**Kick-off: reusable macro cuvette, 10 mm light path, with lid**

Our teaching and quality-control customers read absorbance in spectrophotometers all day. Disposable cells fail them in solvents, and premium cells cost too much to hand to students. We want a reusable cell with its own lid, 20,000 a year.

**Fits**
- Standard cuvette: 12.5 x 12.5 mm outside, 45 mm tall. The holder is a sprung well 12.65 to 13 mm square and 30 mm deep.
- Beam up to 6 mm wide and 8 mm high, centred 8.5, 15 or 20 mm above the holder's floor.
- The instrument's cover closes 55 mm above that floor.

**Optics**
- Light path 10 mm. Path error may shift a reading by no more than 0.2%.
- The empty cell passes at least 75% of the light from 340 to 1000 nm.

**Use**
- Holds a 3 ml sample with at least 3 mm of air below the lid.
- Samples at 10 to 70 °C, always below their boiling points, warmed and cooled slowly: water, alcohols, acetone, toluene, dilute acids. No hydrofluoric acid.
- Survives 1,000 rounds of washing and wiping.
- Takes a 5 N pinch between gloved fingers and a 5 N push from the holder's spring.
- Users can tell the faces to hold from the optical faces by sight and touch.
- Between readings the cells stand in racks.

**Lid**
- Keeps dust out and slows evaporation. It need not be liquid-tight.
- Finds its place when put down 1.5 mm off centre, and is not pushed off by a nudge.
- Comes off without lifting an empty cell out of its rack.

**Cost**
- Works cost below 12 euros, lid included.

Processes and suppliers are open.

## Design

**What the brief comes down to**

Absorbance is proportional to path, so 0.2% of 10 mm allows an error of 0.02 mm. I draw the path at ±0.01 mm, which is 0.1%. The loads are small: a 5 N pinch and a 5 N spring. For annealed borosilicate glass I allow 7 MPa in tension.

**Decisions**

1. **Glass for the cell.** Clear moulded plastic would be cheapest, but toluene and acetone attack polystyrene and acrylic, and wiping scratches them. Quartz passes deeper ultraviolet than 340 nm, which nobody here needs, and costs far more. Ordinary soda-lime sheet absorbs more in the near ultraviolet. Low-iron borosilicate 3.3 suits both the 340 nm limit and the cost target.

2. **The path is the depth of one piece.**
   - A drawn square tube with a floor fused in has the fewest parts. Its inside holds only about ±0.1 mm, a 1% error, and its inner faces cannot readily be polished flat.
   - Windows set between the side walls would leave the path to a fixture.
   - I sandwich a 10 mm deep frame between two full-size windows. The frame's two lands can be lapped, polished and gauged before anything is joined.

3. **One U for both sides and the floor.** Three separate strips would add two seams at the wet lower corners. One U leaves only the two window seams. Its inside corners are R1, so they rinse out. The outside corners are R1.7, and the glass between the two radii is still 1.8 mm thick.

4. **Side walls of 1.5 mm, limited from both sides.**
   - Too thick: 2.5 mm walls leave 7.5 mm inside. Then 3 ml stands 3000 / (7.5 x 10) = 40 mm deep, with only 1.7 mm of air under the lid's plug.
   - Too thin: a wall spans 10 mm between the windows. Taking a 10 mm high strip under a 5 N pinch, the moment is 5 x 10 / 4 = 12.5 N·mm. A 1 mm wall would see 7.5 MPa.
   - At 1.5 mm the stress is 12.5 / (10 x 1.5² / 6) = 3.3 MPa, and the inside is 9.5 mm wide.
   - The floor is also 1.5 mm. Its inside radii end 2.5 mm above the underside, and the lowest beam starts at 4.5 mm.

5. **Windows of 1.25 mm.** The standard square and the path fix this: (12.5 − 10) / 2. The spring's 5 N on a 10 mm high strip across the 9.5 mm opening gives 5 x 9.5 / 4 = 11.9 N·mm, or 4.6 MPa.

6. **Seams without glue.** Solvents attack adhesive, and a 0.01 mm glue line on each land would use the whole path allowance. Instead the polished faces are wrung together and diffusion-bonded in an oven near 600 °C, an estimate still to be tested. That is well below the softening point, so the polish should survive. All three pieces are the same glass, so they shrink alike.

7. **Grind the outside after bonding.** Windows wrung on by hand will not line up exactly. Frame and windows therefore carry 0.5 mm of stock on the sides and foot, ground off the bonded body. This makes the outside flush and leaves the two holding sides matt, which marks them by sight and touch. Outer edges get a 0.4 mm bevel against chipping. The inside of the rim, where pipettes strike, gets 0.2 mm.

8. **A loose lid with a short plug.**
   - A flat plate alone would slide off.
   - A push-in stopper could grip harder than the empty cell's weight of 0.063 N (2.87 cm³ x 2.23 g/cm³ = 6.4 g) and lift it from the rack.
   - A 10 mm knob would use all the height below the instrument's cover.
   - I choose a 12.5 mm square plate, 3 mm thick, with a 9.2 mm square plug 1.8 mm deep.

9. **Plug play set by heat.** Solvents and acids point to PTFE, which grows a lot when warm: 9.2 x 50 K x 0.00015 = 0.07 mm. I allow 0.1 mm to cover its jump in size near room temperature. The mouth may be 0.1 mm small and the plug 0.05 mm large. From 0.3 mm of play across the walls, 0.05 mm remains. Along the beam the play is 0.8 mm, because the plug is square and fits any way round.

10. **Plug shape.** The top 0.8 mm is upright and locates the lid. Below it the sides slope at 30° from the level to a 5.7 mm tip, which enters the mouth up to (9.5 − 5.7) / 2 = 1.9 mm off centre.

**Making 20,000 a year**

- **Frame:** sliced from rectangular borosilicate tube, 13.5 x 49 mm with a 2 mm wall, drawn over a mandrel, then cut open to a U. The inside stays smooth as drawn, whereas a slot ground in a block would need polishing. The outline must be constant through the depth. A packing piece supports the legs while the lands are lapped and polished, with 0.3 mm of stock on each.
- **Windows, 40,000:** cut oversize from 1.75 mm sheet, then lapped and polished on both sides, many to a carrier. This asks for a plain flat plate.
- **Lid:** milled from a 14 x 14 x 7 mm slice of sintered PTFE bar in two set-ups. PTFE does not flow in an injection mould. In plan it has outside corners only, and the plug's slope is that of a stock 120° cutter.
- **Bought parts:** none. Tube, sheet and bar come in as stock.

**Putting it together**

1. Gauge the frame's depth; inspect the lands and windows.
2. Clean the glass and wring the rear window onto one land, then the front window onto the other.
3. Look for interference fringes, which show trapped dust.
4. Bond in the oven and cool slowly.
5. Cover the windows, plug the mouth, and grind sides, foot, rim and bevels.
6. Wash, leak-test, and measure path and transmission.
7. Lay the lid on from above.

**Check against the brief**

| Target | Verdict |
|---|---|
| Path error within 0.2% | Met on the drawing: ±0.01 mm is 0.1%; every frame is gauged. Not shown after bonding: 600 °C is above the glass's annealing point of about 560 °C, so creep may change the path. Measure it on trial cells, and bond cooler if the error passes 0.02 mm |
| Standard size, 12.65 mm well | Met: 12.5 x 12.5 x 45 mm, 0.15 mm total clearance in the tightest well |
| Beam 6 x 8 mm at three heights | Met: clear width 9.5 mm; 3 ml reaches 33 mm, the highest beam 24 mm |
| 3 ml with 3 mm of air | Met: 10 mm below the plug |
| 75% transmission, 340 to 1000 nm | Four faces reflecting about 3.6% each leave 86%; absorption near 340 nm to be tested |
| Listed liquids | Met by material: only glass and PTFE are wetted |
| 10 to 70 °C | Lid met, 0.05 mm of play left; seams to be tested |
| 5 N pinch and spring | Met by estimate: 3.3 MPa in the wall, 4.6 MPa in the window, against 7 MPa; strength of the seams to be tested |
| 1,000 washes | To be tested |
| Holding faces recognisable | Met: matt against polished |
| Lid finds its place from 1.5 mm off | The tip enters from up to 1.9 mm off; sliding home by its own weight to be tested |
| Lid not pushed off by a nudge | Likely missed as drawn: the lid must rise 0.6 mm before the upright band clears the mouth's bevel, but only its weight resists a push that tips it. About 0.012 x 5.7 / 1.7 = 0.04 N at half the plate's height starts that, less than a light finger gives. A deeper upright band does not raise that force, but at about 5 mm it should catch on the near wall before the lid tips out. Deepen it, cut the lid from a thicker slice, then test |
| Lid leaves the empty cell in its rack | Met when lifted straight off a dry rim: 0.012 N against 0.063 N; a skewed lift when hot, and a wet rim that clings to the lid, to be tested |
| Dust and evaporation | To be tested |
| Below 55 mm with lid | Met: 48 mm |
| 12 euros | Not costed; served by borosilicate instead of quartz, stock tube and sheet, and no bought parts. Polishing, bonding, grinding and the lid must be priced before release |

**Trade-offs I accept**

- Nothing keys the cell. Turned a quarter turn, it puts its matt walls in the beam and reads falsely.
- Standing free with its lid on, the empty cell topples at about 10°. The flat between the foot radii is only 9.1 mm wide and the centre of mass is about 25.6 mm up, so it belongs in a rack.
- The lid can sit 0.4 mm off centre along the beam and overhang by that much. It also turns nearly 6° each way. It does not seal, and the cell must not be carried by it.

design.py (build123d, millimetres) builds the pieces and their assembly, and ends with product, the parts list, where each made piece names the folder of its shop programs. Its other words: bodies: what moves as one, the first standing still; joins: how the copies of a body hold; joints: a tree, each at 0 in the pose drawn; holds_by: the pair that keeps a setting, or hand, or load; loose: taken away before the rest moves; stops: copies that meet at the end of a range; order: each copy with the way it comes from, and how far; show: about six seconds of the product at work; yearly: how many are made in a year; spec: the ratings, loads, sizes and flows of such a product.

FILE: design.py
"""Glass macro cuvette with a PTFE lid: a matt U-frame fused between two polished windows."""
from math import radians, tan

from build123d import *


# Cell
SIDE = 12.5  # standard cuvette: goes into a cuvette holder of 12.65 to 13
HEIGHT = 45  # standard cuvette: clear at beam heights of 8.5, 15 and 20
PATH = 10  # light path, land to land of the frame: polished to +-0.01
WALL = 1.5  # sides and floor
WINDOW_T = (SIDE - PATH) / 2
INSIDE_W = SIDE - 2 * WALL  # sized by the mandrel to +-0.1
FOOT_R = 1.7  # lower corners, outside: the lidded cell stands at 10 degrees on the flat between them
FLOOR_R = 1  # lower corners, inside
BEVEL = 0.4  # against chipping, round the rim and the windows
MOUTH_BEVEL = 0.2  # round the inside of the rim, where pipette and lid strike

# Lid
PLATE_T = 3
PLATE_R = 0.6
PLATE_BREAK = 0.2
PLUG_PLAY = 0.3  # across the walls, and 0.8 along the beam: the square plug goes in any way round and stays loose when hot
PLUG_W = INSIDE_W - PLUG_PLAY
PLUG_H = 1.8
PLUG_R = 3
PLUG_BAND = 0.8  # upright, at the plug's root: it keeps the lid from sliding off
PLUG_SLOPE = 30  # of the lead-in below the band, from the level
PLUG_LEAD = PLUG_H - PLUG_BAND
PLUG_INSET = PLUG_LEAD / tan(radians(PLUG_SLOPE))
LIFT = 5.2  # the lid's plate over the rim when it is lifted clear

# Handling
GLASS_N, LID_N, SAMPLE_N = 0.063, 0.012, 0.034  # weights, with the rated 3.5 ml
CELL_N = GLASS_N + LID_N + SAMPLE_N
POUR_ANGLE = 120
HOLDER_DEPTH = 30  # of the instrument's holder
HOLDER_N = 2  # friction of the holder's spring on the glass

GLASS = "borosilicate glass 3.3"


def cell_outline():
    """The outline that frame and windows share, standing on y = 0."""
    with BuildSketch() as outline:
        Rectangle(SIDE, HEIGHT, align=(Align.CENTER, Align.MIN))
        fillet(outline.vertices().group_by(Axis.Y)[0], FOOT_R)
        chamfer(outline.vertices().group_by(Axis.Y)[-1], BEVEL)
    return outline.sketch


def mouth_bevel(middle):
    """What the bevel takes off the inside of the rim, round a mouth that has its middle on z = middle."""
    with BuildSketch(Plane.XZ.offset(-HEIGHT)) as mouth:
        with Locations((0, middle)):
            Rectangle(INSIDE_W + 2 * MOUTH_BEVEL, PATH + 2 * MOUTH_BEVEL)
    return extrude(mouth.sketch, amount=MOUTH_BEVEL, taper=45, mode=Mode.PRIVATE)


def make_frame():
    """Both walls and the floor in one U, matt outside and smooth inside, with its lands on z = 0 and z = PATH."""
    with BuildPart() as frame:
        with BuildSketch():
            add(cell_outline())
            with Locations((0, WALL)):
                RectangleRounded(INSIDE_W, HEIGHT, FLOOR_R, align=(Align.CENTER, Align.MIN), mode=Mode.SUBTRACT)
        extrude(amount=PATH)
        add(mouth_bevel(PATH / 2), mode=Mode.SUBTRACT)
    return frame.part


def make_window():
    """A polished plate: the bonded face on z = 0, the outer face bevelled."""
    with BuildPart() as window:
        with BuildSketch():
            add(cell_outline())
        extrude(amount=WINDOW_T)
        chamfer(window.edges().group_by(Axis.Z)[-1], BEVEL)
        add(mouth_bevel(-PATH / 2), mode=Mode.SUBTRACT)
    return window.part


def make_lid():
    """A plate that seats on z = 0, with the plug below it."""
    with BuildPart() as lid:
        with BuildSketch():
            RectangleRounded(SIDE, SIDE, PLATE_R)
        extrude(amount=PLATE_T)
        chamfer(lid.edges().filter_by(Plane.XY), PLATE_BREAK)
        with BuildSketch():
            RectangleRounded(PLUG_W, PLUG_W, PLUG_R)
        extrude(amount=-PLUG_H)
        end = lid.faces().sort_by(Axis.Z)[0]
        chamfer(end.edges(), PLUG_INSET, PLUG_LEAD, reference=end)
    return lid.part


if __name__ == "__main__":
    frame, window, lid = make_frame(), make_window(), make_lid()
    assembly = Compound(children=[
        Location((0, PATH / 2, 0), (90, 0, 0)) * frame,  # Frame-1
        Location((0, -PATH / 2, 0), (90, 0, 0)) * window,  # Window-1
        Location((0, PATH / 2, 0), (90, 180, 0)) * window,  # Window-2
        Location((0, 0, HEIGHT + LIFT)) * lid,  # Lid-1
    ])

lid_grip = [SIDE / 2, 0, HEIGHT + LIFT + PLATE_T / 2]
cell_grip = [SIDE / 2, 0, HEIGHT - 6]  # high on a matt side

product = {
    "name": "Glass macro cuvette, 10 mm path, with PTFE lid",
    "yearly": 20000,
    "pieces": {
        "Frame": {"folder": "frame", "material": GLASS, "finish": "frosted glass"},
        "Window": {"folder": "window", "material": GLASS, "finish": "clear"},
        "Lid": {"folder": "lid", "material": "PTFE", "finish": "white plastic"},
    },
    "bodies": {"cell": ["Frame-1", "Window-1", "Window-2"], "lid": ["Lid-1"]},
    # Welded by diffusion over the whole of each land: wrung on oversize, fired and annealed, then ground flush as one body
    "joins": [["Window-1", "Frame-1", "weld"], ["Window-2", "Frame-1", "weld"]],
    # Above the rim nothing guides it or ends its travel: the hand takes it right away
    "joints": [{"name": "lid", "type": "slide", "on": "cell", "moves": "lid", "at": [0, 0, HEIGHT], "axis": [0, 0, 1],
                "range": [-LIFT, 0], "loose": True, "holds_by": "posed"}],
    "stops": [{"joint": "lid", "at": -LIFT, "between": ["Lid-1", "Frame-1"]}],
    "order": [{"group": "bonded cell", "steps": [  # fired, ground and washed before the lid goes on
                  {"put": ["Frame-1"]},
                  {"put": ["Window-2"], "from": [0, 1, 0], "travel": 10},
                  {"put": ["Window-1"], "from": [0, -1, 0], "travel": 10}]},
              {"put": ["@bonded cell"]},
              {"put": ["Lid-1"], "from": [0, 0, 1], "travel": 10}],
    "show": [{"move": {"lid": -LIFT}, "seconds": 2}, {"move": {"lid": -LIFT}, "seconds": 2}, {"move": {"lid": 0}, "seconds": 2}],
    "spec": {
        "size": [SIDE, SIDE, HEIGHT + LIFT + PLATE_T],  # with the lid lifted
        "grams": 7.7,
        "mates": [["Frame-1", "cuvette"]],  # the standard square is the frame with both its windows
        "wetted": ["Frame-1", "Window-1", "Window-2", "Lid-1"],
        "meets": ["water", "ethanol", "solvents", "acids"],  # not hydrofluoric acid
        "range_c": [5, 80],
        "acts": [  # where "by" is empty, the hand feels weight alone
            {"act": "lift lid off", "joint": "lid", "from": -LIFT, "to": 0, "grip": "Lid-1", "at": lid_grip, "hold": "Frame-1",
             "by": [], "curve": [[-LIFT, LID_N], [0, LID_N]], "source": "worked"},
            {"act": "lay lid on", "joint": "lid", "from": 0, "to": -LIFT, "grip": "Lid-1", "at": lid_grip, "hold": "Frame-1",
             "by": [], "curve": [[0, -LID_N], [-LIFT, -LID_N]], "source": "worked"},
            {"act": "lift", "mate": "cuvette rack", "from": 0, "to": HEIGHT, "grip": "Frame-1", "at": cell_grip,
             "by": [], "curve": [[0, CELL_N], [HEIGHT, CELL_N]], "source": "worked"},
            {"act": "push into holder", "mate": "cuvette holder", "from": 0, "to": HOLDER_DEPTH, "grip": "Frame-1", "at": cell_grip,
             "by": ["friction of the holder's spring"], "source": "estimated: usually 1 to 3 N",
             "curve": [[0, -CELL_N], [FOOT_R, HOLDER_N - CELL_N], [HOLDER_DEPTH, HOLDER_N - CELL_N]]},
            {"act": "pull from holder", "mate": "cuvette holder", "from": HOLDER_DEPTH, "to": 0, "grip": "Frame-1", "at": cell_grip,
             "by": ["friction of the holder's spring"], "source": "estimated: usually 1 to 3 N",
             "curve": [[HOLDER_DEPTH, HOLDER_N + CELL_N], [FOOT_R, HOLDER_N + CELL_N], [0, CELL_N]]},
            # The lid is off; the curve is the weight carried against degrees of tilt, without the wrist's torque
            {"act": "pour out", "mate": "waste beaker", "from": 0, "to": POUR_ANGLE, "grip": "Frame-1", "at": cell_grip,
             "by": [], "curve": [[0, GLASS_N + SAMPLE_N], [POUR_ANGLE, GLASS_N]], "source": "worked"},
        ],
    },
}
